We run a model-engineering school with a small workshop and a winter course held on real snow. We need a radio-controlled snow groomer at 1:12, tracked, with a blade in front and a tiller behind, which students can drive, take apart and repair.

1. 25 a year. Worn parts must come off with hand tools.
2. Push 30 N at the blade, and carry 0.5 kg on a load deck.
3. Travel at 0.3 m/s or more on the level, and turn on the spot.
4. Leave a finished, ribbed strip at least 330 mm wide that covers its own track marks. The tiller must work the top 4 mm and follow uneven ground.
5. The blade must reach 10 mm below track level. Both implements must hang at least 50 mm clear of the floor for travel.
6. Mean ground pressure of 1.5 kPa or less with the deck loaded.
7. No more than 6.5 kg with battery. It must fit our transport box, 1,000 x 500 x 550 mm inside, ready to run with its aerial up.
8. Half an hour's work at a mean draw of 55 W from our existing packs: 11.1 V, 5 Ah, 148 x 46 x 28 mm, XT60 plug. No more than six screws between the driver and the pack.
9. Work with our eight-channel 40 MHz transmitters, and stop all driving motors when the signal is lost.
10. Work in snow and melt water down to -10 °C. A jammed tiller must not burn out its motor.
11. Look right beside the track: a glazed cab with an interior, deck rails, working headlamps and flashing beacons.

# The design

**Weight, grip and track width**

I start with a budget of 5.0 kg. Adding up the groups brings me nearer 5.7 kg, an estimate still to be weighed, so I size with that. With 0.5 kg on the deck the weight is 6.2 x 9.81 = 61 N. Five wheels a side at 62 mm pitch put 248 mm of track on the snow. A track 80 wide would give 61 / (2 x 0.248 x 0.080) = 1.54 kPa, just too much. At 98 wide it is 1.25 kPa.

For turning on the spot I weigh one motor with steering brakes against a motor for each track. Brakes waste power and cannot reverse one side, so it gets two motors. The sprocket has ten teeth at 14.25 mm pitch, a pitch radius of 22.7 mm. A 37 mm gearmotor rated at 0.5 N m then pulls 22 N, and the pair 44 N, which leaves 14 N above the 30 N push for the tracks' own drag. At 40:1 it turns at 175 rpm on 12 V, or about 162 rpm on 11.1 V: 0.38 m/s before load.

**Two long motors in a narrow tub**

The tub is 110 mm wide, to leave room for the tracks. Each motor is 69 mm long without its shaft, so two end to end on the sprocket axis need 138 mm where there are 106. I lay them across the tub, one behind the other, 48 mm apart, and take each drive back by a 1:1 roller chain with 12-tooth wheels. Slots in the floor set the chains.

The sprocket's middle stands 25 mm outside its outer bearing. At 1.5 N m peak the track pulls 66 N, and about 5 N of pretension in each run makes 76 N. That is 1.9 N m on a 6 mm shaft, or 90 MPa in bending, with 35 MPa of shear from the torque, which cold-drawn 303 stainless carries. Two sealed bearings and a lip seal sit in one turned housing.

**Tracks that keep their pitch**

A moulded track would need a large tool for 50 tracks a year. I rivet sawn aluminium channel to flat belts instead, 54 cleats a track. The belting has one polyester ply between EPDM covers. At 6 N/mm for 1% stretch, the four riveted strips, 24 mm in all, have a stiffness of 14,400 N, so 66 N stretches them 0.46%. Clamped straps close each seam, so a track opens with hand tools. Folded guides under the cleats keep the 14 mm tyres in a 16 mm lane.

Rigid axles would leave the track standing on one wheel at every lump. Four wheels a side therefore hang on 20 mm trailing arms with ±15° of swing, about 5 mm each way. The raised tiller puts an estimated 73% of the weight on the last two axles. Their springs are 1.6 mm wire, wound up 24° when level, and give 0.2 N m, or 9.8 N a wheel. Axles 2 and 3 get 1.2 mm wire. The front wheel's block slides 10 mm on two studs and is drawn both ways by a captive screw.

**Blade and its two servos**

The blade, push frame, rear arm and tiller hood are brass sheet and tube, located by tabs, slots and holes and soft-soldered. Thin aluminium would need welding or many rivets; brass locates itself and can be mended at a bench. The mouldboard and two swept wings are 0.8 mm sheet, 370 mm over the tips, and a stringer behind the edge bridges both seams.

The lift linkage multiplies servo torque by at least 2.0 over its travel, so 1.4 N m continuous gives 2.8 N m. With the edge on the floor, 30 N at the height of the blade's pivot acts 14 mm below the frame's: 0.42 N m. With the blade at its lowest that becomes 32 mm and 0.96 N m. Lifting the 0.45 kg blade and frame takes about 0.45 x 9.81 x 0.11 = 0.49 N m. For pitch, 30 N at the cutting edge, 22 mm below the blade's pivot, asks 0.66 N m; the linkage gives 1.6. Spring savers yield at 2.2 N m and protect the gears.

**A tiller that floats**

Upper and lower links are parallel, so the hitch stays upright and the servo lifts only 0.79 x 9.81 x 0.095 = 0.74 N m. It has about 2.6 N m at the weakest point. Its rod works in a slot, so the snow can raise the arm 15° above the servo's setting. The hitch adds ±20° of swing and ±10° of roll, with two springs to centre the roll.

The 28 mm rotor motor cannot go inside the drums, which are 24 across. On the shaft's end it would catch on snow banks. It sits above the hood and drives down by a toothed belt. The price is an 18 mm gap between drums, behind the right track. The motor's 0.11 N m after its gearbox becomes about 0.15 N m at 1,000 rpm. A clutch slips at 0.3 N m, and the controller cuts off after 2 s above 3 A, because a 3 A slow fuse alone would tolerate the 4.4 A of a slipping clutch for too long. The teeth reach 4.5 mm below the end plates. A moulded mat, ribbed at 5 mm pitch, follows.

**Keeping melt water out and students in**

The tub is folded from 2 mm aluminium, closed by two 6 mm bulkheads with sealant, and covered by a lid on foam. Control rods leave through slit rubber, the tiller cable through a gland, and four floor holes drain what gets in. Electronics have their own box and gasket.

Cab, covers and seats are printed in nylon. A forming tool for the cab would serve 25 shells a year and still leave every opening to be cut. The body lifts off with the lid after four deck screws, and a loop in the loom gives room to unplug it. The pack is strapped in a tray. The main supply runs along the left wall to the switch, and the tiller's cable follows the rear arm.

Assembly starts with the tub's studs and suspension, then drives, bulkheads and servos. The tracks are riveted flat, laid round the wheels and closed. Blade and tiller are built on the bench and pinned on with clips. The battery tray, electronics box and pack follow, and the body comes last.

**Check against the brief**

1. Hand-tool repair: met for wheels, springs, chains, whole tracks and whole implements, which are held by screws, nuts, clips and pins. Missed for a single cleat, whose rivets must be drilled out, for bearings, arm bushes and rotor drums, which need a press, for the blade's edge, which is soldered in, and for the tiller's cable, which has no plug. The cleats and drums need screws instead of rivets and pressed pins, the rotor's end bearings a sliding fit, the blade a screwed-on edge and the cable a sealed plug. A hand-screwed puller must come with the groomer for the other bearings and the bushes, and the spacers between the drive shafts' bearings need notches for its claws.
2. Push: the drive gives 44 N rated. Grip is to be tested, since 30 N is 0.54 of the unladen weight. The deck load is carried by folded 1 mm sheet on the body frame; to be tested.
3. Speed: 0.38 m/s calculated without load; to be tested in snow. Turning on the spot: to be tested.
4. Strip: met in width on a straight run, with a 365 mm mat over tracks 318 wide; in a tight turn the swung tiller can miss part of a track mark. Would you accept a second pass there? Depth is met in the geometry, at 4.5 mm, but missed in the 18 mm gap, which is only smoothed. Fixed tines behind the belt guard, which fills most of the gap, must loosen the snow to the same depth; their drag, and whether the 0.79 kg tiller holds them down, are to be tested. The depth in hard snow, the finish and the following of uneven ground are to be tested.
5. Heights: met at rest. The upright blade goes from 18 mm below the floor to 65 mm above it. The tiller's lower end hangs about 60 mm clear at its resting 3° of roll: the roll axis is 106.5 mm up, the teeth reach 37 mm below it and the drums end 182 mm out, so 106.5 - 37 - 182 x sin 3° = 60 mm. A hard bump that rolls it to its 10° stop leaves only about 38 mm for a moment, so it can catch a lump that it would otherwise clear. The stop stays there, because the tiller needs that roll to follow the ground.
6. Pressure: met as a mean, 1.25 kPa. With the tiller raised it is higher at the rear.
7. Mass: 5.7 kg estimated; to be weighed. Box: met. Width is 382 mm over the tiller's bearing caps and about 410 over everything at full swing; length stays below 850, height is 490.
8. Running time: 55.5 Wh at 55 W is one hour when warm; cold capacity is to be tested. Access: met, four screws.
9. Radio: six of eight channels used. Signal-loss stop: to be tested.
10. Cold, water and a blocked rotor: to be tested.
11. Appearance: met for cab, interior and rails. There are two beacons, four roof lamps and two spot lamps; the light board's circuit, which must flash the beacons, is not drawn and is to be tested.

The model that follows doesn't yet have the changes named under points 1 and 4, or the light board's circuit under point 11. All of them hold up its release, because without them the groomer falls short of your brief.

design.py (build123d, millimetres) builds the pieces and their assembly, and ends with product, the parts list, where each made piece names the folder of its shop programs. Its other words: bodies: what moves as one, the first standing still; joins: how the copies of a body hold; joints: a tree, each at 0 in the pose drawn; stops: copies that meet at the end of a range; loops: pins that close a linkage; couples: gears, screws, belts and cables; springs: their two ends; cables: drawn only; order: each copy with the way it comes from, and how far; show: about six seconds of the product at work; bends: pressed aside as the other moves; digs: goes into the ground; carries: the load of its use; yearly: how many are made in a year; spec: the ratings, loads, sizes and flows of such a product; drives: what moves each axis; tools: tool points with their payload. Part 1 of 5:

FILE: design.py
"""Radio-controlled snow groomer, 1:12. X forward, Y left, Z up; the origin is on the floor under the middle wheels."""

import functools
import math

from build123d import *


# ---- Holes and fits
CLEAR = {2: 2.4, 2.5: 2.9, 3: 3.4, 4: 4.2}
CLINCH_HOLE = 4.2  # M3 self-clinching nut
PIN_D, PIN_PLAY, SIDE_PLAY, HEX_BAR = 3, 0.05, 0.2, 8
TAB_L, TAB_PLAY = 5, 0.1  # tabs in slots locate the pieces that are soldered

# ---- Tub
TUB_REAR, TUB_FRONT, TUB_HALF, TUB_BOTTOM, TUB_TOP, TUB_T, TUB_RIM = -206, 138, 55, 20, 86, 2, 68
TUB_IN, TUB_FLOOR = TUB_HALF - TUB_T, TUB_BOTTOM + TUB_T
BULKHEAD_T, NOSE_X, TAIL_X = 6, 136, -204
BULKHEAD_XS = (NOSE_X - BULKHEAD_T / 2, TAIL_X + BULKHEAD_T / 2)
BULKHEAD_SIDE_ZS, BULKHEAD_FLOOR_Y = (58, 76), 35
STAY_X, STAY_Z = -119, 76
POST_XS, POST_Y, POST_HEX, POST_WAY = (-192, -40, 116), 62.5, 6, 7.6
GASKET_T, GASKET_SET, LID_T, LID_HALF, LID_PAD_XS = 4, 2.7, 2, 71, (-198, 130)
LID_Z = TUB_TOP + GASKET_SET
LID_TOP = LID_Z + LID_T
LOOM_AT, LOOM_BORE = (29, 40), 5
DRAIN_D, DRAIN_XS, DRAIN_Y = 3, (-193, 125), 42

# ---- Wheels and tracks
WHEEL_PITCH, LANE_Y, TYRE_D, RIM_D, TYRE_W = 62, 110, 52, 40, 14
WHEEL_XS = tuple(WHEEL_PITCH * k for k in (2, 1, 0, -1, -2))
HUB_L, CAP_D, CAP_L, RIM_HOLES, RIM_HOLE_R, RIM_HOLE_D = 8.5, 13, 4.5, 8, 11, 2.5
RIM_RECESS_R, RIM_RECESS_W, RIM_RECESS_DEPTH = 12.5, 10, 8
TRACK_W, CLEATS, CLEAT_PITCH = 98, 54, 14.25
CLEAT_W, CLEAT_WALL, TALL_CLEAT, LOW_CLEAT = 5, 0.8, 4, 2
BELT_T, BELT_W, BELT_YS, RIVET_D, RIVET_HOLE = 1.5, 6, (-46, -22, 22, 46), 1.6, 1.7
GUIDE_T, GUIDE_LANE, HORN_H, DRIVE_SLOT, SEAM_GAP = 0.8, 16, 7, (11, 6), 0.4
AXLE_Z = TALL_CLEAT + BELT_T + TYRE_D / 2
SPROCKET_X, SPROCKET_Z, SPROCKET_TEETH, TOOTH_W, TOOTH_R = -182, 40, 10, 5, 26
PITCH_R = SPROCKET_TEETH * CLEAT_PITCH / math.tau
DRUM_R = PITCH_R - BELT_T / 2
CROSS_PIN_Y, CROSS_PIN_D, SPROCKET_HUB_R, WHEEL_BORE = 99, 2, 7, 7.95
CROSS_PIN_SEAT = CROSS_PIN_D - 0.02

# ---- Suspension
ARM_L, ARM_T, ARM_SWING, STOP_R, STOP_D = 20, 6, 15, 12, 4
PIVOT_PLATE_T, PIVOT_PLATE_W, PIVOT_PLATE_ZS = 3, 18, (-7.5, 18)
JOURNAL_D, JOURNAL_L, BUSH_D, FLANGE_T, WASHER_T = 6, 16, 8, 2, 1.6
BUSH_L = JOURNAL_L - WASHER_T
PIVOT_Y = TUB_HALF + PIVOT_PLATE_T
ARM_Y = PIVOT_Y + FLANGE_T
AXLE_Y, AXLE_D = ARM_Y + ARM_T, 8
SPRING_R, SPRING_TURNS, SPRING_PITCH, SPRING_Y = 5.6, 3, 1.8, AXLE_Y + 1.1
SPRING_WIRE, SPRING_PRELOAD = 1.6, 24  # the rear arms carry the raised tiller
FRONT_SPRING_WIRE, FRONT_SPRING_PRELOAD, FRONT_ARMS = 1.2, 18, 2  # softer, so that the tub stands level on all five axles
TENSIONER_T, TENSIONER_TRAVEL, TENSIONER_NOSE, STUD_D = AXLE_Y - TUB_HALF, (-7.5, 2.5), 141, 6
GUIDE_STUD, JACK_STUD, JACK_HEAD_X, JACK_WAY, JACK_HEAD_WAY = (108, 29), (121, 42), 134, 3.2, 5.8

# ---- Track drive
CHAIN_PITCH, CHAIN_TEETH, CHAIN_Y, CHAIN_ROLLER = 6, 12, 43, 4  # ISO 606 04B
CHAIN_R = CHAIN_PITCH / 2 / math.sin(math.pi / CHAIN_TEETH)
CHAIN_SPAN = {1: 15 * CHAIN_PITCH, -1: 7 * CHAIN_PITCH}
MOTOR_X = {s: SPROCKET_X + span for s, span in CHAIN_SPAN.items()}
MOTOR_FACE_Y, MOTOR_OFFSET, MOTOR_PCD, MOTOR_FOOT = 31, 7, 31, (12, 18)  # 37 mm gearmotor, M3 on a 31 mm circle
MOTOR_FOOT_HALF, MOTOR_FOOT_STEP = 17, 7  # the foot is narrowed, to slide beside the tiller servo's bracket as the chain is set
SHAFT_D, SHAFT_FLAT, SHAFT_IN, SHAFT_OUT, BEARING_D, BEARING_W = 6, 0.5, 40, 117, 13, 5  # bearing 686
HOUSING_L, HOUSING_FLANGE, HOUSING_PCD, SEAL_W, HOUSING_LIP = 38, 4, 25, 4, 1.5
BEARING_SPAN = HOUSING_L - HOUSING_LIP - SEAL_W - 2 * BEARING_W

# ---- Servos and links
SERVO_HOLES, SERVO_SHAFT, SERVO_Z, SERVO_FOOT, SAVER_TOP, SAVER_HOLE = (10, 48), 10, 54, (11, 9), 14, 5  # standard 40 x 20 servo
PLATE_T, BAR_T, EYE_T, EYE_L, ROD_GRIP = 2, 3, 5, 14, 6
EYE_DEPTH, ROD_THREAD, SEAL_T, SEAL_SLIT = ROD_GRIP + 1.5, ROD_GRIP + 1, 1, 0.4
ROD_PLANE = SAVER_TOP + PLATE_T + SIDE_PLAY + EYE_T / 2
SHORT_HORN, LONG_HORN = 14, 22
FRONT_SERVO_X, REAR_SERVO_X = 104, -176
LIFT_ROD_Y, PITCH_ROD_Y, TILLER_ROD_Y = 6, -6, 12
LIFT_HORN, PITCH_HORN, TILLER_HORN = 86, 92, 55  # degrees above +X
CHEEK_GAP, CHEEK_REACH, BRACKET_SCREW_Y = 60, 8, 15
BAR_Y = CHEEK_GAP / 2 - SIDE_PLAY - BAR_T / 2
TUBE_D, TUBE_WALL, CRANK_H = 8, 0.5, 16
FRONT_WINDOW, REAR_WINDOW = ((-11, 11), (47, 82)), ((7, 17), (54, 79))
SWITCH_AT, GLAND_AT, LUG_SCREW_YS = (33, 70), (-36, 68), (-12, -19)

# ---- Blade
PUSH_Z, PUSH_L, BLADE_RAISED, PUSH_TUBES = 36, 110, 15, (38, 92)
BLADE_HALF, KNEE_Y, WING_SWEEP, BLADE_T = 185, 115, 17, 0.8
BLADE_FACE, BLADE_R, BLADE_CROWN = 20, 150, 28  # from the blade's pivot
BLADE_EDGE, BLADE_TOP, SCREEN_LAP, SCREEN_TOP, SCREEN_TIP = -22, 30, 5, 71, 55
SCREEN_HOLE, SCREEN_PITCH, SCREEN_T = 2.6, 6, 0.5
PITCH_LEVER, SPINE_AT, SPINE_D, SPINE_WALL, KNEE_RIB_Y, WING_STAY_Z, WING_STAY_T = 26, (11, 9), 10, 0.5, 108, 20, 1.5
STRINGER_Z, STRINGER_T, STRINGER_DEPTHS, RIB_TOE, RIB_TAB_Z = -13, 1, (7, 12, 3), 2.5, 19

# ---- Tiller
LIFT_Z, LIFT_L, TILLER_RAISED, LIFT_TUBES, LINK_RISE = 40, 95, 35, (28, 80), 24
TILLER_SWING, TILLER_ROLL = 6, 3  # it trails freely in swing; in the air two springs hold it against its motor's weight at this roll
TILLER_FLOAT = 15  # degrees that the snow can lift the arm above its servo's setting
FLOAT_PLAY = 0.25  # of the ram's pin in its slot
HITCH_W, SWING_X, SWIVEL_NOSE, SWIVEL_TAIL, SWIVEL_H, ROLL_Z, ROLL_STOP_R, ROLL_STOP_ANGLE = 12, -13, 5, 16, 18, 12, 14, 215
NOSE_FLAT, ROLL_STOP_D, ROLL_SEAT_D, SWIVEL_ARM = 4.4, 4, 10, 8
ROLL_SPRING_WIRE, ROLL_SPRING_D, ROLL_SPRING_COILS, ROLL_SPRING_FREE, ROLL_SPRING_SET = 0.7, 6.3, 8, 21, 16  # 1.5 N/mm
SWING_RANGE, ROLL_RANGE = 20, 10
HEAD_X, HEAD_Z, HEAD_HALF, HEAD_LOW, GUSSET_Y = 49, 19, 25, -11, 20  # headstock, from the rotor's axis
TILLER_HALF, HOOD_R, HOOD_T, APRON, TAIL_SLOPE, TAIL_L = 185, 20.5, 0.5, 7, 30, 37
SKID = 13.5  # from the rotor's axis down to the face of the groomed snow
BEAM_R, BEAM_ANGLE = 27.5, 78
ROTOR_D, ROTOR_SHAFT_D, ROTOR_FLAT_L, ROTOR_END_GAP = 36, 8, 8, 1
DRUM_D, DRUM_L, DRUM_PITCH, DRUM_WALL, DRUM_HUB, DRUM_RECESS, DRUM_ROWS, DRUM_TWIST, DRUMS = 24, 49, 49.5, 1.2, 11.2, 13.5, 9, 60, {1: 5, -1: 2}
GT2, PINION_TEETH, PULLEY_TEETH, DRIVE_Y, MOTOR_PLATE_Y, MIDDLE_BEARING_D, BELT_WAY, CLUTCH_D = 2, 20, 30, -74.5, -68, 12, 10.7, 18
HUMP_R, HUMP_L, HUMP_S, HUMP_N, SLEEVE_R, SLEEVE_L, COVER_WALL = 18, 20, 8, 15, 15.8, 58, 1.2
HUMP_FOOT, HUMP_SCREW_SS, HUMP_PLATE_T = 8, (13, 21), 1
ROTOR_MOTOR_L, ROTOR_MOTOR_PILOT, ROTOR_MOTOR_PCD, BELT_SET = 53, 16, 22, 0.5  # 28 mm planetary gearmotor, M2.5 on a 22 mm circle
CAP_SCREW_X, CAP_FLANGE, CAP_PILOT = 10, 2, 15
MAT_T, MAT_S, MAT_RUN, MAT_SCREW_S, MAT_SCREW_YS, STRIP_T, STRIP_S = 1.5, 27, 18, 32, range(-170, 171, 68), 0.8, 55
MAT_RIB_H, MAT_RIB_PITCH = 1.5, 5
GUARD_YS, GUARD_TOPS, GUARD_RIVET_YS, GUARD_RIVET_Z, STAY_ROD_Z, STAY_ROD_D = (28, 168), (27, 42), (36, 98, 160), -3.5, 22, 2

# ---- Body
FRAME_HALF, FRAME_T, FRAME_TOP = 71.5, 1, 110
FRAME_LIP = 5
FRAME_WINDOWS = (((-182, -48), 54), ((14, 120), 28))
DECK_REAR, DECK_FRONT, DECK_HALF, DECK_T, DECK_LOW, DECK_RELIEF = -222, -18, 76, 1, 98, 3
DECK_TOP = FRAME_TOP + DECK_T
TREAD_PITCH, TREAD_L, TREAD_W, TREAD_H = 9, 5, 1, 0.5
RAIL_D, RAIL_BAR_D, RAIL_Y, RAIL_XS, RAIL_TOP, RAIL_MID = 2.5, 2, 66, (-184, -107, -30), 141, 127
AERIAL_AT, AERIAL_L, AERIAL_D = (-211, -50), 385, 1
MUDGUARD_Z, MUDGUARD_OUT, MUDGUARD_XS, MUDGUARD_R, MUDGUARD_WRAP, MUDGUARD_SCREWS = 87, 145, (-108, -177), 35, 85, ((-120, -165), 95.5)
CAB_REAR, CAB_HALF, CAB_WALL, CAB_BOW, SILL_Z, EAVE_Z, ROOF_Z = 18, 85, 1.6, 6, 128, 228, 240
SILL_X, EAVE_X, PILLAR = 169, 135, 11
CAB_FLOOR_TOP, CAB_LUGS, SEAT_AT, SEAT_SCREW_XS, CONSOLE_AT = FRAME_TOP + 1.5, ((30, 77), (152, 77)), (52, 42), (12, 42), (126, 53)
SIDE_WINDOW = ((48, EAVE_Z, 0), (48, 126, 46))
WINDOW_BAR, REAR_WINDOW_HALF, REAR_WINDOW_ZS, PANE_T, TRIM_T = (166, 176), 62, (180, 219), 0.8, 1
POD_X, POD_Y, POD_Z, POD_L, POD_W, POD_H, LENS_D, LENS_Y, LENS_Z = 142, 59, 236, 38, 34, 21, 11, 7.5, 9.5
BEACON_AT, BEACON_Z, BEACON_D, BEACON_H, BEACON_BASE = (31, 92), 237, 14, 22, 4
COVER_HALF, COVER_IN, COVER_TOP, COVER_LOW, LOUVRES, LOUVRE_PITCH = 83, 55, 170, 99, 6, 10.5
HOOD_SCREW_AT, EXHAUST_AT, SHIELD_D, SHIELD_L, PIPE_D, PIPE_WALL = (0, 45), (3, 70), 13, 40, 7, 0.7
MIRROR_ROOT, MIRROR_FOOT, MIRROR_WIRE, MIRROR_TOP, MIRROR_LOW = (131, 232), (162, 118), 1.5, 228, 184
MIRROR_REACH, MIRROR_PIN, MIRROR_RETURN, SPOT_AT = 68, 57, 45, (178, 100, 155)

# ---- Electrics
BATTERY, BATTERY_AT, TRAY_T, TRAY_SCREW_X = (148, 28, 46), (8, -30), 2, 55
BOX_XS, BOX_YS, BOX_TOP, BOX_WALL, BOX_POST = (-69, 76), (-11, 47), 64, 2, 4.5
BOX_GASKET_T, BOX_GASKET_SET = 2, 1.4
BOX_FLOOR, BOX_LID_Z = TUB_FLOOR + 2, BOX_TOP + BOX_GASKET_SET
BOX_Y, BOX_LID_TOP = sum(BOX_YS) / 2, BOX_LID_Z + LID_T
BOX_FIX = ((-3.5, BOX_Y), (55, BOX_Y))
CONTROLLER_X, RECEIVER_X, REGULATOR_X, ROTOR_DRIVER_X, FUSE_AT, PLUG_AT = -37, 7.5, 19.5, 28.5, (-22, 34), (-22, 2)
POWER, BRANCH, RIBBON, FINE, TWIN = 2.4, 2, 1.2, 1, 3  # cables, across
HEADER_PITCH, HEADER_Z, RADIO_PLUG_H = 2.54, 19, 14.5  # three-pin radio plugs
BOARD, BOARD_AT, BOARD_HOLES = (34, 50, 1.6), (50, 18, BOX_FLOOR + 20), ((-13.5, -21.5), (13.5, -21.5), (-13.5, 21.5), (13.5, 21.5))

SIDES = (1, -1)
CUT, KEEP = Mode.SUBTRACT, Mode.INTERSECT
X, Y, Z = Vector(1, 0, 0), Vector(0, 1, 0), Vector(0, 0, 1)


# ---------------------------------------------------------------- drawing helpers

def polar(centre, r, degrees):
    return (centre[0] + r * math.cos(math.radians(degrees)), centre[1] + r * math.sin(math.radians(degrees)))


def at(p, y=0):
    """A point of the side view, at the given y."""
    return Vector(p[0], y, p[1])


def side_plane(y=0):
    return Plane.XZ.offset(-y)


def route(points, radii, closed=False):
    """Lines through the points, with an arc of the given radius at each corner."""
    points, corners, edges = [Vector(p) for p in points], [], []
    for k, (p, r) in enumerate(zip(points, radii)):
        if not r or not closed and k in (0, len(points) - 1):
            corners.append((p, None, p))
            continue
        a, b = (points[k - 1] - p).normalized(), (points[(k + 1) % len(points)] - p).normalized()
        half = math.acos(a.dot(b)) / 2
        corners.append((p + a * (r / math.tan(half)), p + (a + b).normalized() * (r / math.sin(half) - r), p + b * (r / math.tan(half))))
    for k, (start, middle, end) in enumerate(corners):
        if middle is not None:
            edges.append(Edge.make_three_point_arc(start, middle, end))
        following = corners[(k + 1) % len(corners)][0]
        if (closed or k < len(corners) - 1) and (following - end).length > 1e-6:
            edges.append(Edge.make_line(end, following))
    return Wire(edges)


def outline(points, plane=Plane.XY):
    """A sketch through corners (u, v) or (u, v, radius)."""
    return plane * Face(route([p[:2] for p in points], [p[2] if len(p) > 2 else 0 for p in points], True))


def rectangle(us, vs, r=0, plane=Plane.XY):
    return outline([(us[0], vs[0], r), (us[1], vs[0], r), (us[1], vs[1], r), (us[0], vs[1], r)], plane)


def half_section(points):
    """The sketch of a turned piece, as (radius, z)."""
    return outline(points, Plane.XZ)


def folded(points, t, r, plane):
    """The section of a sheet of thickness t, along a middle line, with bends of inner radius r."""
    points, sides = [Vector(p) for p in points], ([], [])
    for k, p in enumerate(points):
        a = (p - points[k - 1] if k else points[1] - p).normalized()
        b = (points[k + 1] - p).normalized() if k < len(points) - 1 else a
        turn, across = a.cross(b).Z, Z.cross(a + b).normalized()
        for side, sign in zip(sides, SIDES):
            q = p + across * (sign * t / 2 / across.dot(Z.cross(a)))
            side.append((q.X, q.Y, 0 if abs(turn) < 1e-9 else r + t * (turn * sign < 0)))
    return outline(sides[0] + sides[1][::-1], plane)


def loop(circles, grow=0):
    """The taut line round circles (u, v, radius) that are listed anticlockwise."""
    normals, edges = [], []
    for (u, v, r), (u2, v2, r2) in zip(circles, circles[1:] + circles[:1]):
        normals.append(math.degrees(math.atan2(v2 - v, u2 - u) - math.acos((r - r2) / math.hypot(u2 - u, v2 - v))))
    for k, (c, following) in enumerate(zip(circles, circles[1:] + circles[:1])):
        a = normals[k - 1]
        b = a + (normals[k] - a) % 360
        edges.append(Edge.make_three_point_arc(*(polar(c, c[2] + grow, angle) for angle in (a, (a + b) / 2, b))))
        edges.append(Edge.make_line(polar(c, c[2] + grow, b), polar(following, following[2] + grow, b)))
    return edges


def hull(circles, plane=Plane.XZ, grow=0):
    return plane * Face(Wire(loop(circles, grow)))


def band(circles, inner, outer, plane=Plane.XZ):
    return plane * Face(Wire(loop(circles, outer)), [Wire(loop(circles, inner))])


def slot(a, b, width, plane=Plane.XY):
    return hull([(*a, width / 2), (*b, width / 2)], plane)


def arc_band(centre, inner, outer, a, b, plane=Plane.XZ):
    arcs = [Edge.make_three_point_arc(*(polar(centre, r, angle) for angle in (a, (a + b) / 2, b))) for r in (inner, outer)]
    return plane * Face(Wire([*arcs, *(Edge.make_line(polar(centre, inner, angle), polar(centre, outer, angle)) for angle in (a, b))]))


def block(xs, ys, zs, mode=Mode.ADD):
    with Locations((min(xs), min(ys), min(zs))):
        Box(abs(xs[1] - xs[0]), abs(ys[1] - ys[0]), abs(zs[1] - zs[0]), align=Align.MIN, mode=mode)


def pegs(d, starts, way, length, mode=Mode.ADD):
    with Locations(*(Plane(Vector(p), z_dir=way) for p in starts)):
        Cylinder(d / 2, length, align=(Align.CENTER, Align.CENTER, Align.MIN), mode=mode)


def holes(d, starts, way, depth):
    pegs(d, starts, way, depth, CUT)


def cross_holes(d, points, reach=100):
    """Holes along Y through points of the side view."""
    holes(d, [at(p, -reach) for p in points], Y, 2 * reach)


def hexagon(across, z=0):
    return outline([polar((0, 0), across / math.sqrt(3), 60 * k) for k in range(6)], Plane.XY.offset(z))


def tab(p, thickness, length=TAB_L, play=0, plane=Plane.XY):
    """A tab's section, its length along u; with play, its slot."""
    return rectangle(*((c - (size + play) / 2, c + (size + play) / 2) for c, size in zip(p, (length, thickness))), 0, plane)


def turned(profile):
    with BuildPart() as part:
        revolve(half_section(profile), Axis.Z)
    return part.part


def tube_profile(outside, inside, length):
    return [(inside / 2, 0), (outside / 2, 0), (outside / 2, length), (inside / 2, length)]


def stud_end(d, length):
    """A thread below z = 0, with its chamfer and relief."""
    root = d * 0.36
    return [(0, -length), (root, -length), (d / 2, -length + d * 0.14), (d / 2, -1.2), (root, -1.2), (root, 0)]


def bent_wire(points, radius, d, wall=0):
    path = route(points, [radius] * len(points))
    with BuildPart() as part:
        with BuildSketch(Plane(Vector(points[0]), z_dir=Vector(points[1]) - Vector(points[0]))):
            Circle(d / 2)
            if wall:
                Circle(d / 2 - wall, mode=CUT)
        sweep(path=path)
    return part.part


def other_hand(piece):
    with BuildPart() as part:
        add(piece)
        mirror(about=Plane.XZ, mode=Mode.REPLACE)
    return part.part


# ---------------------------------------------------------------- places worked out from the sizes

TRACK_WHEELS = [(WHEEL_XS[0], AXLE_Z, (TYRE_D + BELT_T) / 2), (SPROCKET_X, SPROCKET_Z, PITCH_R), (WHEEL_XS[-1], AXLE_Z, (TYRE_D + BELT_T) / 2)]
PIVOTS = [(x + ARM_L, AXLE_Z) for x in WHEEL_XS[1:]]
STOPS = [(x, z + STOP_R) for x, z in PIVOTS]
HOUSING_SCREWS = [polar((SPROCKET_X, SPROCKET_Z), HOUSING_PCD / 2, a) for a in (90, 210, 330)]
MOTOR_SCREWS = [polar((0, MOTOR_OFFSET), MOTOR_PCD / 2, a) for a in (0, 60, 120, 180)]
MOTOR_FEET = [(MOTOR_X[s] + k * MOTOR_FOOT[0], s * (MOTOR_FACE_Y - MOTOR_FOOT[1])) for s in SIDES for k in SIDES]
# Each servo: x, y of its mounting face, the way it faces along Y, and the height of its shaft.
SERVOS = [(FRONT_SERVO_X, LIFT_ROD_Y + ROD_PLANE, -1, SERVO_Z + SERVO_SHAFT), (FRONT_SERVO_X, PITCH_ROD_Y - ROD_PLANE, 1, SERVO_Z - SERVO_SHAFT), (REAR_SERVO_X, TILLER_ROD_Y - ROD_PLANE, 1, SERVO_Z + SERVO_SHAFT)]
SERVO_FEET = [(x + k * SERVO_FOOT[0], y - way * SERVO_FOOT[1]) for x, y, way, _ in SERVOS for k in SIDES]
SERVO_SCREWS = [(a * SERVO_HOLES[0] / 2, b * SERVO_HOLES[1] / 2) for a in SIDES for b in SIDES]
TRAY_SCREWS = [(BATTERY_AT[0] + k * TRAY_SCREW_X, BATTERY_AT[1]) for k in SIDES]
BOX_SCREWS = [(x + k * BOX_POST, y + s * BOX_POST) for x, k in zip(BOX_XS, SIDES) for y, s in zip(BOX_YS, SIDES)]
POSTS = [(x, s * POST_Y) for x in POST_XS for s in SIDES]
RAIL_FEET = [(x, s * RAIL_Y) for s in SIDES for x in RAIL_XS]
SEAT_SCREWS = [(SEAT_AT[0] + x, s * SEAT_AT[1]) for s in SIDES for x in SEAT_SCREW_XS]
CONSOLE_SCREWS = [(CONSOLE_AT[0], CONSOLE_AT[1] + k * 8) for k in SIDES]
HOOD_SCREWS = [(HOOD_SCREW_AT[0], s * HOOD_SCREW_AT[1]) for s in SIDES]
CAB_SCREWS = [(x, s * y) for x, y in CAB_LUGS for s in SIDES]
PUSH_PIVOT = (NOSE_X + CHEEK_REACH, PUSH_Z)
BLADE_PIVOT = polar(PUSH_PIVOT, PUSH_L, BLADE_RAISED)
LIFT_PIVOT, LINK_PIVOT = (TAIL_X - CHEEK_REACH, LIFT_Z), (TAIL_X - CHEEK_REACH, LIFT_Z + LINK_RISE)
HITCH_AT = polar(LIFT_PIVOT, LIFT_L, 180 - TILLER_RAISED)
# The four rams: the pin at the tub's end, the pin at the implement's end, y, and the barrel's length.
RAMS = {
    "lift": (polar((FRONT_SERVO_X, SERVOS[0][3]), SHORT_HORN, LIFT_HORN), polar(polar(PUSH_PIVOT, PUSH_TUBES[0], BLADE_RAISED), CRANK_H, 90 + BLADE_RAISED), LIFT_ROD_Y, 14),
    "pitch": (polar((FRONT_SERVO_X, SERVOS[1][3]), LONG_HORN, PITCH_HORN), (BLADE_PIVOT[0], BLADE_PIVOT[1] + PITCH_LEVER), PITCH_ROD_Y, 42),
    "tiller": (polar((REAR_SERVO_X, SERVOS[2][3]), SHORT_HORN, TILLER_HORN), polar(polar(LIFT_PIVOT, LIFT_TUBES[0], 180 - TILLER_RAISED), CRANK_H, 90 - TILLER_RAISED), TILLER_ROD_Y, 0),
    "top": (LINK_PIVOT, (HITCH_AT[0], HITCH_AT[1] + LINK_RISE), 0, 42),
}
LUG_Y = EYE_T / 2 + SIDE_PLAY + PLATE_T / 2  # from a ram's middle to the middle of its lug


def on_tail(s, n=0):
    """A point of the tiller's side view: s down the hood's tail, n above its outer face."""
    return polar(polar((0, 0), HOOD_R + HOOD_T + n, 90 + TAIL_SLOPE), s, 180 + TAIL_SLOPE)


TAIL_UP = at(polar((0, 0), 1, 90 + TAIL_SLOPE))
TAIL = Plane(at(on_tail(0)), x_dir=at(polar((0, 0), 1, TAIL_SLOPE)), z_dir=TAIL_UP)  # its x runs up the tail
ROTOR_MOTOR = on_tail(HUMP_S, HUMP_N)
BELT_ANGLE = math.degrees(math.atan2(ROTOR_MOTOR[1], ROTOR_MOTOR[0]))
BEAM_AT = polar((0, 0), BEAM_R, BEAM_ANGLE)
HUMP_Y, SLEEVE_Y = MOTOR_PLATE_Y - PLATE_T / 2, MOTOR_PLATE_Y + PLATE_T / 2  # the motor plate's faces
HUMP_SCREW_YS = (HUMP_Y - HUMP_L - HUMP_FOOT / 2, SLEEVE_Y + SLEEVE_L + HUMP_FOOT / 2, HUMP_L + HUMP_FOOT / 2 - HUMP_Y)
ROTOR_HALF = TILLER_HALF - PLATE_T
DRUM_YS = sorted(s * (ROTOR_HALF - ROTOR_END_GAP - (k + 0.5) * DRUM_PITCH) for s, count in DRUMS.items() for k in range(count))
PULLEY_SCREW_Y = DRUM_YS[DRUMS[-1] - 1] + (DRUM_L - DRUM_RECESS) / 2


def track_stations():
    """Where the cleats sit on the belts' middle line: x along the track, z outward."""
    edges, places = loop(TRACK_WHEELS), []
    length, on_sprocket = sum(e.length for e in edges), edges[2] @ 0
    first = edges[0].length + edges[1].length + PITCH_R * math.atan2(on_sprocket.Y - SPROCKET_Z, SPROCKET_X - on_sprocket.X) + CLEAT_PITCH / 2  # a tooth points straight back
    for k in range(CLEATS):
        s, i = (first + k * length / CLEATS) % length, 0
        while s > edges[i].length:
            s, i = s - edges[i].length, i + 1
        p, t = edges[i].position_at(s / edges[i].length), edges[i].tangent_at(s / edges[i].length)
        places.append(Plane((p.X, 0, p.Y), x_dir=(-t.X, 0, -t.Y), z_dir=(t.Y, 0, -t.X)))
    return places


# ---------------------------------------------------------------- tub

def make_tub():
    middle, low, high = TUB_HALF - TUB_T / 2, TUB_BOTTOM + TUB_T / 2, TUB_TOP - TUB_T / 2
    line = [(-TUB_RIM, high), (-middle, high), (-middle, low), (middle, low), (middle, high), (TUB_RIM, high)]
    with BuildPart() as part:
        extrude(folded(line, TUB_T, TUB_T, Plane.YZ.offset(TUB_REAR)), TUB_FRONT - TUB_REAR, dir=X)
        cross_holes(CLEAR[4], [*PIVOTS, GUIDE_STUD, JACK_STUD])
        cross_holes(CLEAR[3], [*STOPS, (STAY_X, STAY_Z), *((x, z) for x in BULKHEAD_XS for z in BULKHEAD_SIDE_ZS)])
        cross_holes(CLINCH_HOLE, HOUSING_SCREWS)
        cross_holes(11, [(SPROCKET_X, SPROCKET_Z)])
        floor = [*SERVO_FEET, *TRAY_SCREWS, *BOX_FIX, *((x, s * BULKHEAD_FLOOR_Y) for x in BULKHEAD_XS for s in SIDES)]
        holes(CLEAR[3], [(*p, TUB_BOTTOM) for p in floor], Z, TUB_T)
        extrude([slot((x - 2, y), (x + 2, y), CLEAR[3], Plane.XY.offset(TUB_BOTTOM)) for x, y in MOTOR_FEET], TUB_T, dir=Z, mode=CUT)  # chain tension
        holes(DRAIN_D, [(x, s * DRAIN_Y, TUB_BOTTOM) for x in DRAIN_XS for s in SIDES], Z, TUB_T)  # for melt water
        holes(CLINCH_HOLE, [(*p, TUB_TOP) for p in POSTS], -Z, TUB_T)
    return part.part


BULKHEAD_TAPS = [*(((0, s * TUB_IN, z), Y * -s) for s in SIDES for z in BULKHEAD_SIDE_ZS), *(((0, s * BULKHEAD_FLOOR_Y, TUB_FLOOR), Z) for s in SIDES)]
TAP_DEPTH, GLAND_D, GLAND_L = 8, 12, 22  # cable gland M12 x 1.5


def bulkhead(window, bracket_z, tapped=(), plain=()):
    with BuildPart() as part:
        extrude(outline([(-TUB_IN, TUB_FLOOR, 2.5), (TUB_IN, TUB_FLOOR, 2.5), (TUB_IN, TUB_TOP), (-TUB_IN, TUB_TOP)], Plane.YZ), BULKHEAD_T / 2, both=True)
        extrude(rectangle(*window, 3, Plane.YZ), BULKHEAD_T, both=True, mode=CUT)
        holes(3, [(-BULKHEAD_T, y, z) for y, z in (*((s * BRACKET_SCREW_Y, bracket_z) for s in SIDES), *tapped)], X, 2 * BULKHEAD_T)
        for d, (y, z) in plain:
            holes(d, [(-BULKHEAD_T, y, z)], X, 2 * BULKHEAD_T)
        for start, way in BULKHEAD_TAPS:
            holes(3, [start], way, TAP_DEPTH)
    return part.part


def make_front_bulkhead():
    return bulkhead(FRONT_WINDOW, PUSH_Z)


def make_rear_bulkhead():
    return bulkhead(REAR_WINDOW, LIFT_Z, [(y, LINK_PIVOT[1]) for y in LUG_SCREW_YS], [(12.2, SWITCH_AT), (GLAND_D, GLAND_AT)])


CROSS_MEMBER = [(0, 8), (1.5, 8), (1.5, 0), (3.7, 0), (4, 0.3), (4, 2 * TUB_IN - 0.3), (3.7, 2 * TUB_IN), (1.5, 2 * TUB_IN), (1.5, 2 * TUB_IN - 8), (0, 2 * TUB_IN - 8)]


def make_cross_member():
    return turned(CROSS_MEMBER)


def make_gasket():
    with BuildPart() as part:
        extrude(rectangle((TAIL_X, NOSE_X), (-TUB_RIM, TUB_RIM), 3), GASKET_T)
        extrude(rectangle((TAIL_X + BULKHEAD_T, NOSE_X - BULKHEAD_T), (-TUB_HALF - 1, TUB_HALF + 1), 3), GASKET_T, mode=CUT)
        holes(POST_HEX + 1, POSTS, Z, GASKET_T)
    return part.part


def make_lid():
    """Is taped under the body's lips and two pads, which press it on its gasket, and comes off with the body."""
    with BuildPart() as part:
        extrude(rectangle((TAIL_X, NOSE_X), (-LID_HALF, LID_HALF), 3), LID_T)
        holes(POST_WAY, POSTS, Z, LID_T)
        holes(8, [LOOM_AT], Z, LID_T)
    return part.part


POST_H = FRAME_TOP - FRAME_T - TUB_TOP
BODY_POST = [*stud_end(3, 5), (4, 0), (4, POST_H), (1.5, POST_H), (1.5, POST_H - 8), (0, POST_H - 8)]
LID_PAD = tube_profile(10, 7, FRAME_TOP - FRAME_T - LID_TOP)


def make_lid_pad():
    return turned(LID_PAD)


def make_body_post():
    """Carries the body, and so sets the gasket's squeeze."""
    with BuildPart() as part:
        revolve(half_section(BODY_POST), Axis.Z)
        extrude(hexagon(POST_HEX), POST_H, both=True, mode=KEEP)
    return part.part


# ---------------------------------------------------------------- suspension and wheels

JOURNAL_R = JOURNAL_D / 2 - 0.02
PIVOT_THREAD, STUD_THREAD = 9.5, 6.5
PIVOT_STUD = [*stud_end(4, PIVOT_THREAD), (5, 0), (5, FLANGE_T), (JOURNAL_R, FLANGE_T), *((r, FLANGE_T + JOURNAL_L + z) for r, z in ((JOURNAL_R, 0.3), (2, 0.3), (2, 1.05), (JOURNAL_R, 1.05), (JOURNAL_R, 2.2), (2.6, 2.5), (0, 2.5)))]  # groove for DIN 6799 4
ARM_BUSH = [(JOURNAL_D / 2, 0), (BUSH_D / 2 - 0.3, 0), (BUSH_D / 2 + 0.02, 0.5), (BUSH_D / 2 + 0.02, ARM_T), (4.5, ARM_T), (4.5, BUSH_L), (JOURNAL_D / 2, BUSH_L)]
STOP_PIN = [*stud_end(3, 8.5), (3.5, 0), (3.5, 1.5), (STOP_D / 2, 1.5), (STOP_D / 2, 13.6), (1.6, 14), (0, 14)]
AXLE_SEAT = LANE_Y - TYRE_W / 2 - 0.6 - AXLE_Y  # the inner bearing's face
AXLE_STACK = HUB_L + 1.2
AXLE = [*stud_end(4, 5.5), (AXLE_D / 2, 0), (AXLE_D / 2, AXLE_SEAT - 2), (2.6, AXLE_SEAT - 0.5), (2.6, AXLE_SEAT), (2, AXLE_SEAT), (2, AXLE_SEAT + AXLE_STACK - 1.5),
        *((r, AXLE_SEAT + AXLE_STACK + z) for r, z in ((1.1, -1.5), (1.1, -0.3), (1.5, -0.3), (1.5, 2.6), (1.1, 3), (0, 3)))]
TYRE_BARB = [(RIM_D / 2 + out, z) for out, z in ((0, 2.5), (0.7, 3.7), (0.7, 4.3), (0, 5))]
WHEEL_RIM = [(WHEEL_BORE / 2, 0), (RIM_D / 2 - 0.5, 0), (RIM_D / 2, 0.5), *TYRE_BARB, (RIM_D / 2, TYRE_W), (18.5, TYRE_W), (17.5, TYRE_W - 1.5), (CAP_D / 2, HUB_L + 1.5), (CAP_D / 2, HUB_L), (WHEEL_BORE / 2, HUB_L)]
HUB_CAP = [(5, 0), (CAP_D / 2 - 0.2, 0), (CAP_D / 2 + 0.045, 0.3), (CAP_D / 2 + 0.045, CAP_L - 1.5), (CAP_D / 2 - 1.2, CAP_L + 0.5), (0, CAP_L + 0.5), (0, CAP_L - 0.5), (3.5, CAP_L - 0.5), (5, CAP_L - 2)]
BEARING_SPACER = tube_profile(5.6, 4.1, AXLE_STACK - 6)
TYRE = [(RIM_D / 2 - 0.5, 0), (TYRE_D / 2, 0, 2.5), (TYRE_D / 2, TYRE_W, 2.5), (RIM_D / 2 - 0.5, TYRE_W)]  # stretched onto the rim
TENSIONER_STUD = [*stud_end(4, STUD_THREAD), (STUD_D / 2, 0), (STUD_D / 2, TENSIONER_T + 0.1), (5, TENSIONER_T + 0.1), (5, TENSIONER_T + 2.5), (0, TENSIONER_T + 2.5)]
SLOT_W, JACK_HEAD_MIDDLE = STUD_D + 0.2, JACK_HEAD_X + JACK_WAY / 2
# Both ends and the width of each slot: for the two studs, the jack screw's shank and its head.
TENSIONER_SLOTS = [*(((x - TENSIONER_TRAVEL[1] + 0.1, z), (x - TENSIONER_TRAVEL[0] - 0.1, z), SLOT_W) for x, z in (GUIDE_STUD, JACK_STUD)),
                   ((JACK_HEAD_X - 6, JACK_STUD[1]), (JACK_HEAD_MIDDLE, JACK_STUD[1]), JACK_WAY), (*((JACK_HEAD_MIDDLE, JACK_STUD[1] + k * JACK_HEAD_WAY / 2) for k in SIDES), JACK_WAY)]
TENSIONER_OUTLINE = [(JACK_STUD[0] - 10, JACK_STUD[1] + 7, 3), (GUIDE_STUD[0] - 9, GUIDE_STUD[1] + 5, 3), (GUIDE_STUD[0] - 9, GUIDE_STUD[1] - 6.5, 3), (TENSIONER_NOSE, GUIDE_STUD[1] - 6.5, 4),
                     (TENSIONER_NOSE, JACK_STUD[1] + 2), (TENSIONER_NOSE - 5, JACK_STUD[1] + 7)]  # the chamfer clears the track's lock screws
AXLE_FLATS = (7, 14, 20)  # across, from, to


def make_pivot_stud():
    with BuildPart() as part:
        revolve(half_section(PIVOT_STUD), Axis.Z)
        extrude(hexagon(HEX_BAR), 2 * BUSH_L, both=True, mode=KEEP)
    return part.part


def make_pivot_plate():
    """Doubles the tub's wall under a pivot stud and its stop pin, and spreads the wheel's moment."""
    with BuildPart() as part:
        extrude(rectangle((-PIVOT_PLATE_W / 2, PIVOT_PLATE_W / 2), PIVOT_PLATE_ZS, 4, Plane.XZ), PIVOT_PLATE_T / 2, both=True)
        cross_holes(CLEAR[4], [(0, 0)])
        cross_holes(CLEAR[3], [(0, STOP_R)])
    return part.part


def make_arm_bush():
    return turned(ARM_BUSH)


def make_stop_pin():
    return turned(STOP_PIN)


def make_swing_arm():
    """A trailing arm, about its pivot. The stop pin runs in the slot above it."""
    ends = [polar((0, 0), STOP_R, 90 + k * (ARM_SWING - 1)) for k in SIDES]
    with BuildPart() as part:
        extrude(hull([(0, 0, 8), (*ends[1], 7), (*ends[0], 7), (-ARM_L, 0, 5.5)]), ARM_T / 2, both=True)
        extrude(arc_band((0, 0), STOP_R - 2.2, STOP_R + 2.2, 91 - ARM_SWING, 89 + ARM_SWING), ARM_T, both=True, mode=CUT)
        cross_holes(4.4, ends)
        cross_holes(BUSH_D, [(0, 0)])
        cross_holes(4, [(-ARM_L, 0)])
    return part.part


def spring_legs(wire):
    """The angles at which the wire meets and leaves the coil, and the legs' lengths."""
    fixed = math.degrees(math.acos((SPRING_R + STOP_D / 2 + wire / 2) / STOP_R))
    moving = math.degrees(math.acos((SPRING_R + AXLE_D / 2 + wire / 2) / ARM_L))
    return 90 - fixed, 180 + moving, STOP_R * math.sin(math.radians(fixed)) + 3, ARM_L * math.sin(math.radians(moving)) + 4


def arm_spring(hand, wire):
    """A torsion spring about Z: one leg on the stop pin, the other on top of the axle, which winds it tighter."""
    start, end, short, long = spring_legs(wire)
    turns = SPRING_TURNS + (start - end) % 360 / 360
    coil = Edge.make_helix(SPRING_PITCH, SPRING_PITCH * turns, SPRING_R, lefthand=hand < 0).rotate(Axis.Z, -hand * start)
    with BuildPart() as part:
        with BuildSketch(Plane(coil @ 0, z_dir=coil % 0)):
            Circle(wire / 2)
        sweep(path=coil, is_frenet=True)
        for cap in part.faces().filter_by(GeomType.PLANE):
            out = cap.normal_at()
            extrude(cap, short if cap.center().Z < SPRING_PITCH else long, dir=Vector(out.X, out.Y).normalized())
    return part.part


def make_left_arm_spring():
    return arm_spring(1, SPRING_WIRE)


def make_right_arm_spring():
    return arm_spring(-1, SPRING_WIRE)


def make_left_front_spring():
    return arm_spring(1, FRONT_SPRING_WIRE)


def make_right_front_spring():
    return arm_spring(-1, FRONT_SPRING_WIRE)


def make_wheel_axle():
    across, low, high = AXLE_FLATS
    with BuildPart() as part:
        revolve(half_section(AXLE), Axis.Z)
        for s in SIDES:
            block((s * across / 2, s * AXLE_D), (-AXLE_D, AXLE_D), (low, high), CUT)  # spanner flats
    return part.part


def make_wheel_rim():
    with BuildPart() as part:
        revolve(half_section(WHEEL_RIM), Axis.Z)
        revolve(half_section(tube_profile(2 * RIM_RECESS_R + RIM_RECESS_W, 2 * RIM_RECESS_R - RIM_RECESS_W, RIM_RECESS_DEPTH)), Axis.Z, mode=CUT)
        with PolarLocations(RIM_HOLE_R, RIM_HOLES):
            Cylinder(RIM_HOLE_D / 2, 2 * TYRE_W, mode=CUT)
    return part.part


def make_road_wheel_tyre():
    return turned(TYRE)


def make_hub_cap():
    return turned(HUB_CAP)


def make_bearing_spacer():
    return turned(BEARING_SPACER)


def make_tensioner_block():
    """Slides on two studs. The jack screw's head is captive in its T-slot, and so draws it both ways."""
    with BuildPart() as part:
        extrude(outline(TENSIONER_OUTLINE, Plane.XZ), TENSIONER_T, dir=Y)
        for a, b, width in TENSIONER_SLOTS:
            extrude(slot(a, b, width, Plane.XZ), TENSIONER_T, dir=Y, mode=CUT)
        cross_holes(4, [(WHEEL_XS[0], AXLE_Z)])
        holes(JACK_WAY, [(TENSIONER_NOSE, TENSIONER_T / 2, JACK_STUD[1])], -X, TENSIONER_NOSE - JACK_HEAD_MIDDLE)  # for the key
    return part.part


def make_tensioner_stud():
    with BuildPart() as part:
        revolve(half_section(TENSIONER_STUD), Axis.Z)
        extrude(hexagon(HEX_BAR), 2 * TENSIONER_T, both=True, mode=KEEP)
    return part.part


def make_jack_stud():
    """The upper stud, tapped across as the jack screw's nut."""
    with BuildPart() as part:
        add(make_tensioner_stud())
        holes(3, [(-STUD_D, 0, TENSIONER_T / 2)], X, 2 * STUD_D)
    return part.part


# ---------------------------------------------------------------- track drive

SHAFT_L, SHAFT_FLAT_L = SHAFT_OUT - SHAFT_IN, 11
COLLAR = (TUB_HALF + BEARING_W - SHAFT_IN, TUB_HALF + BEARING_W + BEARING_SPAN - SHAFT_IN)
SEAT_R, SLIP_R = SHAFT_D / 2 + 0.004, SHAFT_D / 2 - 0.01
DRIVE_SHAFT = [(0, 0), (2.6, 0), (SLIP_R, 0.4), (SLIP_R, COLLAR[0] - BEARING_W - 0.5), (SEAT_R, COLLAR[0] - BEARING_W), (SEAT_R, COLLAR[0]), (4, COLLAR[0]), (4, COLLAR[1]), (SEAT_R, COLLAR[1]),
               (SEAT_R, COLLAR[1] + BEARING_W + SEAL_W), (SLIP_R, COLLAR[1] + BEARING_W + SEAL_W + 0.5), (SLIP_R, SHAFT_L - 0.4), (2.6, SHAFT_L), (0, SHAFT_L)]
BEARING_HOUSING = [(BEARING_D / 2 + 0.3, 0), (16, 0), (16, HOUSING_FLANGE), (9, HOUSING_FLANGE), (9, HOUSING_L - 0.5), (8.5, HOUSING_L), (4.5, HOUSING_L), (4.5, HOUSING_L - HOUSING_LIP), (BEARING_D / 2, HOUSING_L - HOUSING_LIP), (BEARING_D / 2, 0.3)]
HOUSING_SPACER = tube_profile(BEARING_D - 0.1, 11, BEARING_SPAN)
SPROCKET_HUB = CROSS_PIN_Y - 4 - LANE_Y
SPROCKET = [(3.3, SPROCKET_HUB), (SPROCKET_HUB_R, SPROCKET_HUB), (SPROCKET_HUB_R, -TYRE_W / 2), (DRUM_R, -TYRE_W / 2), (DRUM_R, -TOOTH_W / 2), (TOOTH_R, -TOOTH_W / 2), (TOOTH_R, TOOTH_W / 2), (DRUM_R, TOOTH_W / 2), (DRUM_R, TYRE_W / 2), (3, TYRE_W / 2), (3, SPROCKET_HUB + 0.3)]
TOOTH_FLANK = [(DRUM_R, 2, 1.6), (DRUM_R + 2.7, 3.4), (TOOTH_R + 2, 5.9)]  # 0.3 from a seated cleat, and clear of the path on which it leaves
TOOTH_GAP = [*((r, -half, *round_) for r, half, *round_ in TOOTH_FLANK), *TOOTH_FLANK[::-1]]
SNOW_HOLE_D, SNOW_HOLES = 8, [polar((0, 0), 14, 72 * k) for k in range(5)]


def make_drive_shaft():
    with BuildPart() as part:
        revolve(half_section(DRIVE_SHAFT), Axis.Z)
        block((SHAFT_D / 2 - SHAFT_FLAT, SHAFT_D), (-SHAFT_D, SHAFT_D), (0, SHAFT_FLAT_L), CUT)
        holes(CROSS_PIN_SEAT, [(-SHAFT_D, 0, CROSS_PIN_Y - SHAFT_IN)], X, 2 * SHAFT_D)
    return part.part


def make_bearing_housing():
    with BuildPart() as part:
        revolve(half_section(BEARING_HOUSING), Axis.Z)
        with PolarLocations(HOUSING_PCD / 2, 3):
            Cylinder(CLEAR[3] / 2, 2 * HOUSING_FLANGE, mode=CUT)
    return part.part


def make_housing_spacer():
    return turned(HOUSING_SPACER)


def make_drive_sprocket():
    with BuildPart() as part:
        revolve(half_section(SPROCKET), Axis.Z)
        extrude([outline(TOOTH_GAP).rotate(Axis.Z, 360 * (k + 0.5) / SPROCKET_TEETH) for k in range(SPROCKET_TEETH)], TYRE_W, both=True, mode=CUT)
        holes(SNOW_HOLE_D, [(*p, -TYRE_W) for p in SNOW_HOLES], Z, 2 * TYRE_W)
        holes(CROSS_PIN_D, [(-SPROCKET_HUB_R, 0, CROSS_PIN_Y - LANE_Y)], X, 2 * SPROCKET_HUB_R)
    return part.part

def make_motor_bracket():
    """About the output shaft, at the gearbox's face; the motor lies toward -Y."""
    floor = TUB_FLOOR - SPROCKET_Z
    with BuildPart() as part:
        extrude(folded([(TUB_T / 2, MOTOR_OFFSET + 21), (TUB_T / 2, floor + TUB_T / 2), (-26, floor + TUB_T / 2)], TUB_T, TUB_T, Plane.YZ), 20, both=True)
        extrude(outline([(-20, floor), (20, floor), (20, MOTOR_OFFSET + 20, 16), (-20, MOTOR_OFFSET + 20, 16)], Plane.XZ), 30, both=True, mode=KEEP)
        for k in SIDES:
            block((k * MOTOR_FOOT_HALF, k * 20), (-MOTOR_FOOT_STEP, -26), (floor, floor + TUB_T), CUT)
        cross_holes(12.2, [(0, 0)])
        cross_holes(CLEAR[3], MOTOR_SCREWS)
        holes(CLINCH_HOLE, [(k * MOTOR_FOOT[0], -MOTOR_FOOT[1], floor) for k in SIDES], Z, TUB_T)
    return part.part


# ---------------------------------------------------------------- tracks

# The ends of each belt meet between the two lock cleats, whose screws clamp a strap across the seam
LATTICE_HALF = BELT_YS[2] + BELT_W / 2
LATTICE_WINDOWS = [(0, DRIVE_SLOT[1]), *((s * (LATTICE_HALF - BELT_W + TYRE_W / 2) / 2, LATTICE_HALF - BELT_W - TYRE_W / 2) for s in SIDES)]  # middle and width


def slot_stations():
    stations = track_stations()
    return [Plane((a.origin + b.origin) / 2, x_dir=a.x_dir + b.x_dir, z_dir=a.z_dir + b.z_dir) for a, b in zip(stations, stations[1:] + stations[:1])]


def lock_stations():
    """The numbers of the two lock cleats, which lie between two wheels in the lower run."""
    return [k for k, plane in enumerate(track_stations()) if plane.z_dir.Z < -0.999 and abs(plane.origin.X - WHEEL_PITCH / 2) < CLEAT_PITCH]


def seam_station():
    return slot_stations()[lock_stations()[0]]


def belt_ring(width):
    with BuildPart() as part:
        extrude(band(TRACK_WHEELS, -BELT_T / 2, BELT_T / 2), width / 2, both=True)
        with Locations(seam_station()):
            Box(SEAM_GAP, width, 2 * BELT_T, mode=CUT)
    return part.part


def make_belt():
    with BuildPart() as part:
        add(belt_ring(BELT_W))
        with Locations(*track_stations()):
            Cylinder(RIVET_HOLE / 2, 2 * BELT_T, mode=CUT)
    return part.part


def make_lock_strap():
    with BuildPart() as part:
        extrude(slot((-CLEAT_PITCH / 2 - 2, 0), (CLEAT_PITCH / 2 + 2, 0), BELT_W), BELT_T, dir=-Z)
        holes(RIVET_HOLE, [(k * CLEAT_PITCH / 2, 0, 0) for k in SIDES], -Z, BELT_T)
    return part.part


def make_lane_belt():
    """The wheels' lane and the two inner belts, joined under each cleat. The slots are longer than the gap between cleats, so the sprocket's teeth bear on the cleats."""
    with BuildPart() as part:
        add(belt_ring(2 * LATTICE_HALF))
        for y, width in LATTICE_WINDOWS:
            with Locations(*slot_stations()), Locations((0, y, 0)):
                Box(DRIVE_SLOT[0], width, 4 * BELT_T, mode=CUT)
        with Locations(*track_stations()), Locations(*((0, y, 0) for y in BELT_YS[1:3])):
            Cylinder(RIVET_HOLE / 2, 2 * BELT_T, mode=CUT)
    return part.part


def cleat_section(height):
    a, b = CLEAT_W / 2, CLEAT_W / 2 - CLEAT_WALL
    return [(-a, 0), (a, 0), (a, height), (b, height), (b, CLEAT_WALL), (-b, CLEAT_WALL), (-b, height), (-a, height)]


def cleat(height):
    with BuildPart() as part:
        extrude(outline(cleat_section(height), Plane.XZ), TRACK_W / 2, both=True)
        holes(RIVET_HOLE, [(0, y, 0) for y in BELT_YS], Z, CLEAT_WALL)
    return part.part


def make_tall_cleat():
    return cleat(TALL_CLEAT)


def make_low_cleat():
    return cleat(LOW_CLEAT)


def make_wheel_guide():
    """One of two under each cleat: it backs an inner and an outer belt, and its horn keeps the wheels in their lane."""
    edge, horn = CLEAT_W / 2, (GUIDE_LANE + GUIDE_T) / 2
    with BuildPart() as part:
        extrude(folded([(TRACK_W / 2, -GUIDE_T / 2), (horn, -GUIDE_T / 2), (horn, -HORN_H)], GUIDE_T, GUIDE_T, Plane.YZ), edge, both=True)
        extrude(outline([(-edge, 0), (-edge, -HORN_H, 2), (edge, -HORN_H, 2), (edge, 0)], Plane.XZ), TRACK_W, both=True, mode=KEEP)
        holes(RIVET_HOLE, [(0, y, 0) for y in BELT_YS[2:]], -Z, GUIDE_T)
    return part.part


# ---------------------------------------------------------------- servos and rams

def make_servo_bracket():
    """About the middle of the servo's mounting face, which looks toward +Y."""
    floor = TUB_FLOOR - SERVO_Z
    with BuildPart() as part:
        extrude(folded([(-TUB_T / 2, 29), (-TUB_T / 2, floor + TUB_T / 2), (-16, floor + TUB_T / 2)], TUB_T, TUB_T, Plane.YZ), 16, both=True)
        extrude(rectangle((-10.3, 10.3), (-20.3, 20.3), 0.6, Plane.XZ), 5, both=True, mode=CUT)
        cross_holes(CLEAR[3], SERVO_SCREWS, 5)
        holes(CLINCH_HOLE, [(k * SERVO_FOOT[0], -SERVO_FOOT[1], floor) for k in SIDES], Z, TUB_T)
    return part.part


def servo_arm(length):
    with BuildPart() as part:
        extrude(hull([(0, 0, 8.5), (length, 0, 4)]), PLATE_T / 2, both=True)
        cross_holes(CLEAR[2], [(k * SAVER_HOLE, 0) for k in SIDES])
        cross_holes(PIN_D, [(length, 0)])
    return part.part


def make_lift_horn():
    return servo_arm(SHORT_HORN)


def make_pitch_horn():
    return servo_arm(LONG_HORN)


def make_rod_eye():
    with BuildPart() as part:
        extrude(outline([(-3.5, -3.5, 3.49), (3, -3.5), (6, -3), (EYE_L, -3), (EYE_L, 3), (6, 3), (3, 3.5), (-3.5, 3.5, 3.49)], Plane.XZ), EYE_T / 2, both=True)
        cross_holes(PIN_D, [(0, 0)])
        holes(3, [(EYE_L, 0, 0)], -X, EYE_DEPTH)
    return part.part


def rod_length(ram):
    return math.dist(*RAMS[ram][:2]) - 2 * (EYE_L - ROD_GRIP)


def rod_profile(length, d=3):
    return [(0, 0), (d / 2, 0), (d / 2, length), (0, length)]


def make_lift_rod():
    return turned(rod_profile(rod_length("lift")))


def make_pitch_rod():
    return turned(rod_profile(rod_length("pitch")))


def make_tiller_rod():
    return turned(rod_profile(rod_length("tiller")))


def make_top_rod():
    return turned(rod_profile(rod_length("top")))


def barrel_profile(length):
    return [(1.55, 0), (3.5, 0), (4, 0.5), (4, length - 0.5), (3.5, length), (1.55, length)]


def make_short_barrel():
    return turned(barrel_profile(RAMS["lift"][3]))


def make_long_barrel():
    return turned(barrel_profile(RAMS["pitch"][3]))


PIN_GRIPS = {"link": PLATE_T + SIDE_PLAY + EYE_T, "pivot": PLATE_T + SIDE_PLAY + BAR_T, "top": HITCH_W, "hitch": HITCH_W + 2 * (SIDE_PLAY + BAR_T)}


def pin_profile(grip):
    """A clevis pin with a groove for a DIN 6799 2.3 clip; its head bears at z = 0."""
    r = (PIN_D - PIN_PLAY) / 2
    return [(0, -1.2), (2.5, -1.2), (2.5, 0), (r, 0), (r, grip + 0.15), (1.15, grip + 0.15), (1.15, grip + 0.8), (r, grip + 0.8), (r, grip + 1.5), (r - 0.3, grip + 1.8), (0, grip + 1.8)]


def make_link_pin():
    return turned(pin_profile(PIN_GRIPS["link"]))


def make_pivot_pin():
    return turned(pin_profile(PIN_GRIPS["pivot"]))


def make_top_pin():
    return turned(pin_profile(PIN_GRIPS["top"]))


def make_hitch_pin():
    return turned(pin_profile(PIN_GRIPS["hitch"]))


def rod_seal(x, window, rams):
    """A rubber sheet over a bulkhead's window, slit where the rods pass."""
    (y0, y1), (z0, z1) = window
    with BuildPart() as part:
        extrude(rectangle((y0 - 4, y1 + 4), (z0 - 4, z1 + 3), 2, Plane.YZ), SEAL_T, dir=X)
        for ram in rams:
            a, b, y, _ = RAMS[ram]
            extrude(slot((y, z0 + 1), (y, z1 - 2), SEAL_SLIT, Plane.YZ), SEAL_T, dir=X, mode=CUT)
            holes(2.6, [(0, y, a[1] + (b[1] - a[1]) * (x - a[0]) / (b[0] - a[0]))], X, SEAL_T)
    return part.part


def make_front_seal():
    return rod_seal(NOSE_X + SEAL_T / 2, FRONT_WINDOW, ("lift", "pitch"))


def make_rear_seal():
    return rod_seal(TAIL_X - SEAL_T / 2, REAR_WINDOW, ("tiller",))


def make_pivot_bracket():
    """The fork on each bulkhead, about the middle of its back."""
    y = CHEEK_GAP / 2 + PLATE_T / 2
    with BuildPart() as part:
        extrude(folded([(14, -y), (PLATE_T / 2, -y), (PLATE_T / 2, y), (14, y)], PLATE_T, PLATE_T, Plane.XY), 7, both=True)
        extrude(outline([(0, -7), (14, -7, 4), (14, 7, 4), (0, 7)], Plane.XZ), CHEEK_GAP, both=True, mode=KEEP)
        cross_holes(PIN_D, [(CHEEK_REACH, 0)])
        holes(CLEAR[3], [(0, s * BRACKET_SCREW_Y, 0) for s in SIDES], X, PLATE_T)
    return part.part


def make_link_lug():
    """Anchors the tiller's top link on the rear bulkhead."""
    with BuildPart() as part:
        extrude(folded([(-14, -LUG_Y), (-PLATE_T / 2, -LUG_Y), (-PLATE_T / 2, LUG_SCREW_YS[1] - 5)], PLATE_T, PLATE_T, Plane.XY), 6, both=True)
        extrude(outline([(0, -6), (0, 6), (-14, 6, 4), (-14, -6, 4)], Plane.XZ), CHEEK_GAP, both=True, mode=KEEP)
        cross_holes(PIN_D, [(-CHEEK_REACH, 0)])
        holes(CLEAR[3], [(0, y, 0) for y in LUG_SCREW_YS], -X, PLATE_T)
    return part.part


# ---------------------------------------------------------------- push frame and blade

TUBE_HOLE = TUBE_D + 0.1  # gap for the solder
HITCH_BAR_Y = HITCH_W / 2 + SIDE_PLAY + BAR_T / 2
BRACE_XS, BRACE_FOOT = (PUSH_TUBES[0] + 9, PUSH_TUBES[1] - 6), 8
BRACE_TAB_XS = (BRACE_XS[0] + BRACE_FOOT / 2, BRACE_XS[1] - BRACE_FOOT / 2)


def make_push_bar():
    with BuildPart() as part:
        extrude(outline([(-4, -4, 3.99), (6, -4), (26, -6), (PUSH_L - 10, -6), (PUSH_L + 4.5, -4.5, 4), (PUSH_L + 4.5, 4.5, 4), (PUSH_L - 10, 6), (26, 6), (6, 4), (-4, 4, 3.99)], Plane.XZ), BAR_T / 2, both=True)
        cross_holes(PIN_D, [(0, 0), (PUSH_L, 0)])
        cross_holes(TUBE_HOLE, [(x, 0) for x in PUSH_TUBES])
        extrude([tab((x, 0), PLATE_T, play=2 * TAB_PLAY, plane=Plane.XZ) for x in BRACE_TAB_XS], BAR_T, both=True, mode=CUT)
    return part.part


def cross_tube(length, d=TUBE_D, wall=TUBE_WALL):
    with BuildPart() as part:
        with BuildSketch(Plane.XZ):
            Circle(d / 2)
            Circle(d / 2 - wall, mode=CUT)
        extrude(amount=length / 2, both=True)
    return part.part


def make_cross_tube():
    return cross_tube(2 * BAR_Y + BAR_T)


def make_short_tube():
    return cross_tube(2 * HITCH_BAR_Y + BAR_T)


def make_spine_tube():
    return cross_tube(2 * KNEE_RIB_Y + PLATE_T + 4, SPINE_D, SPINE_WALL)
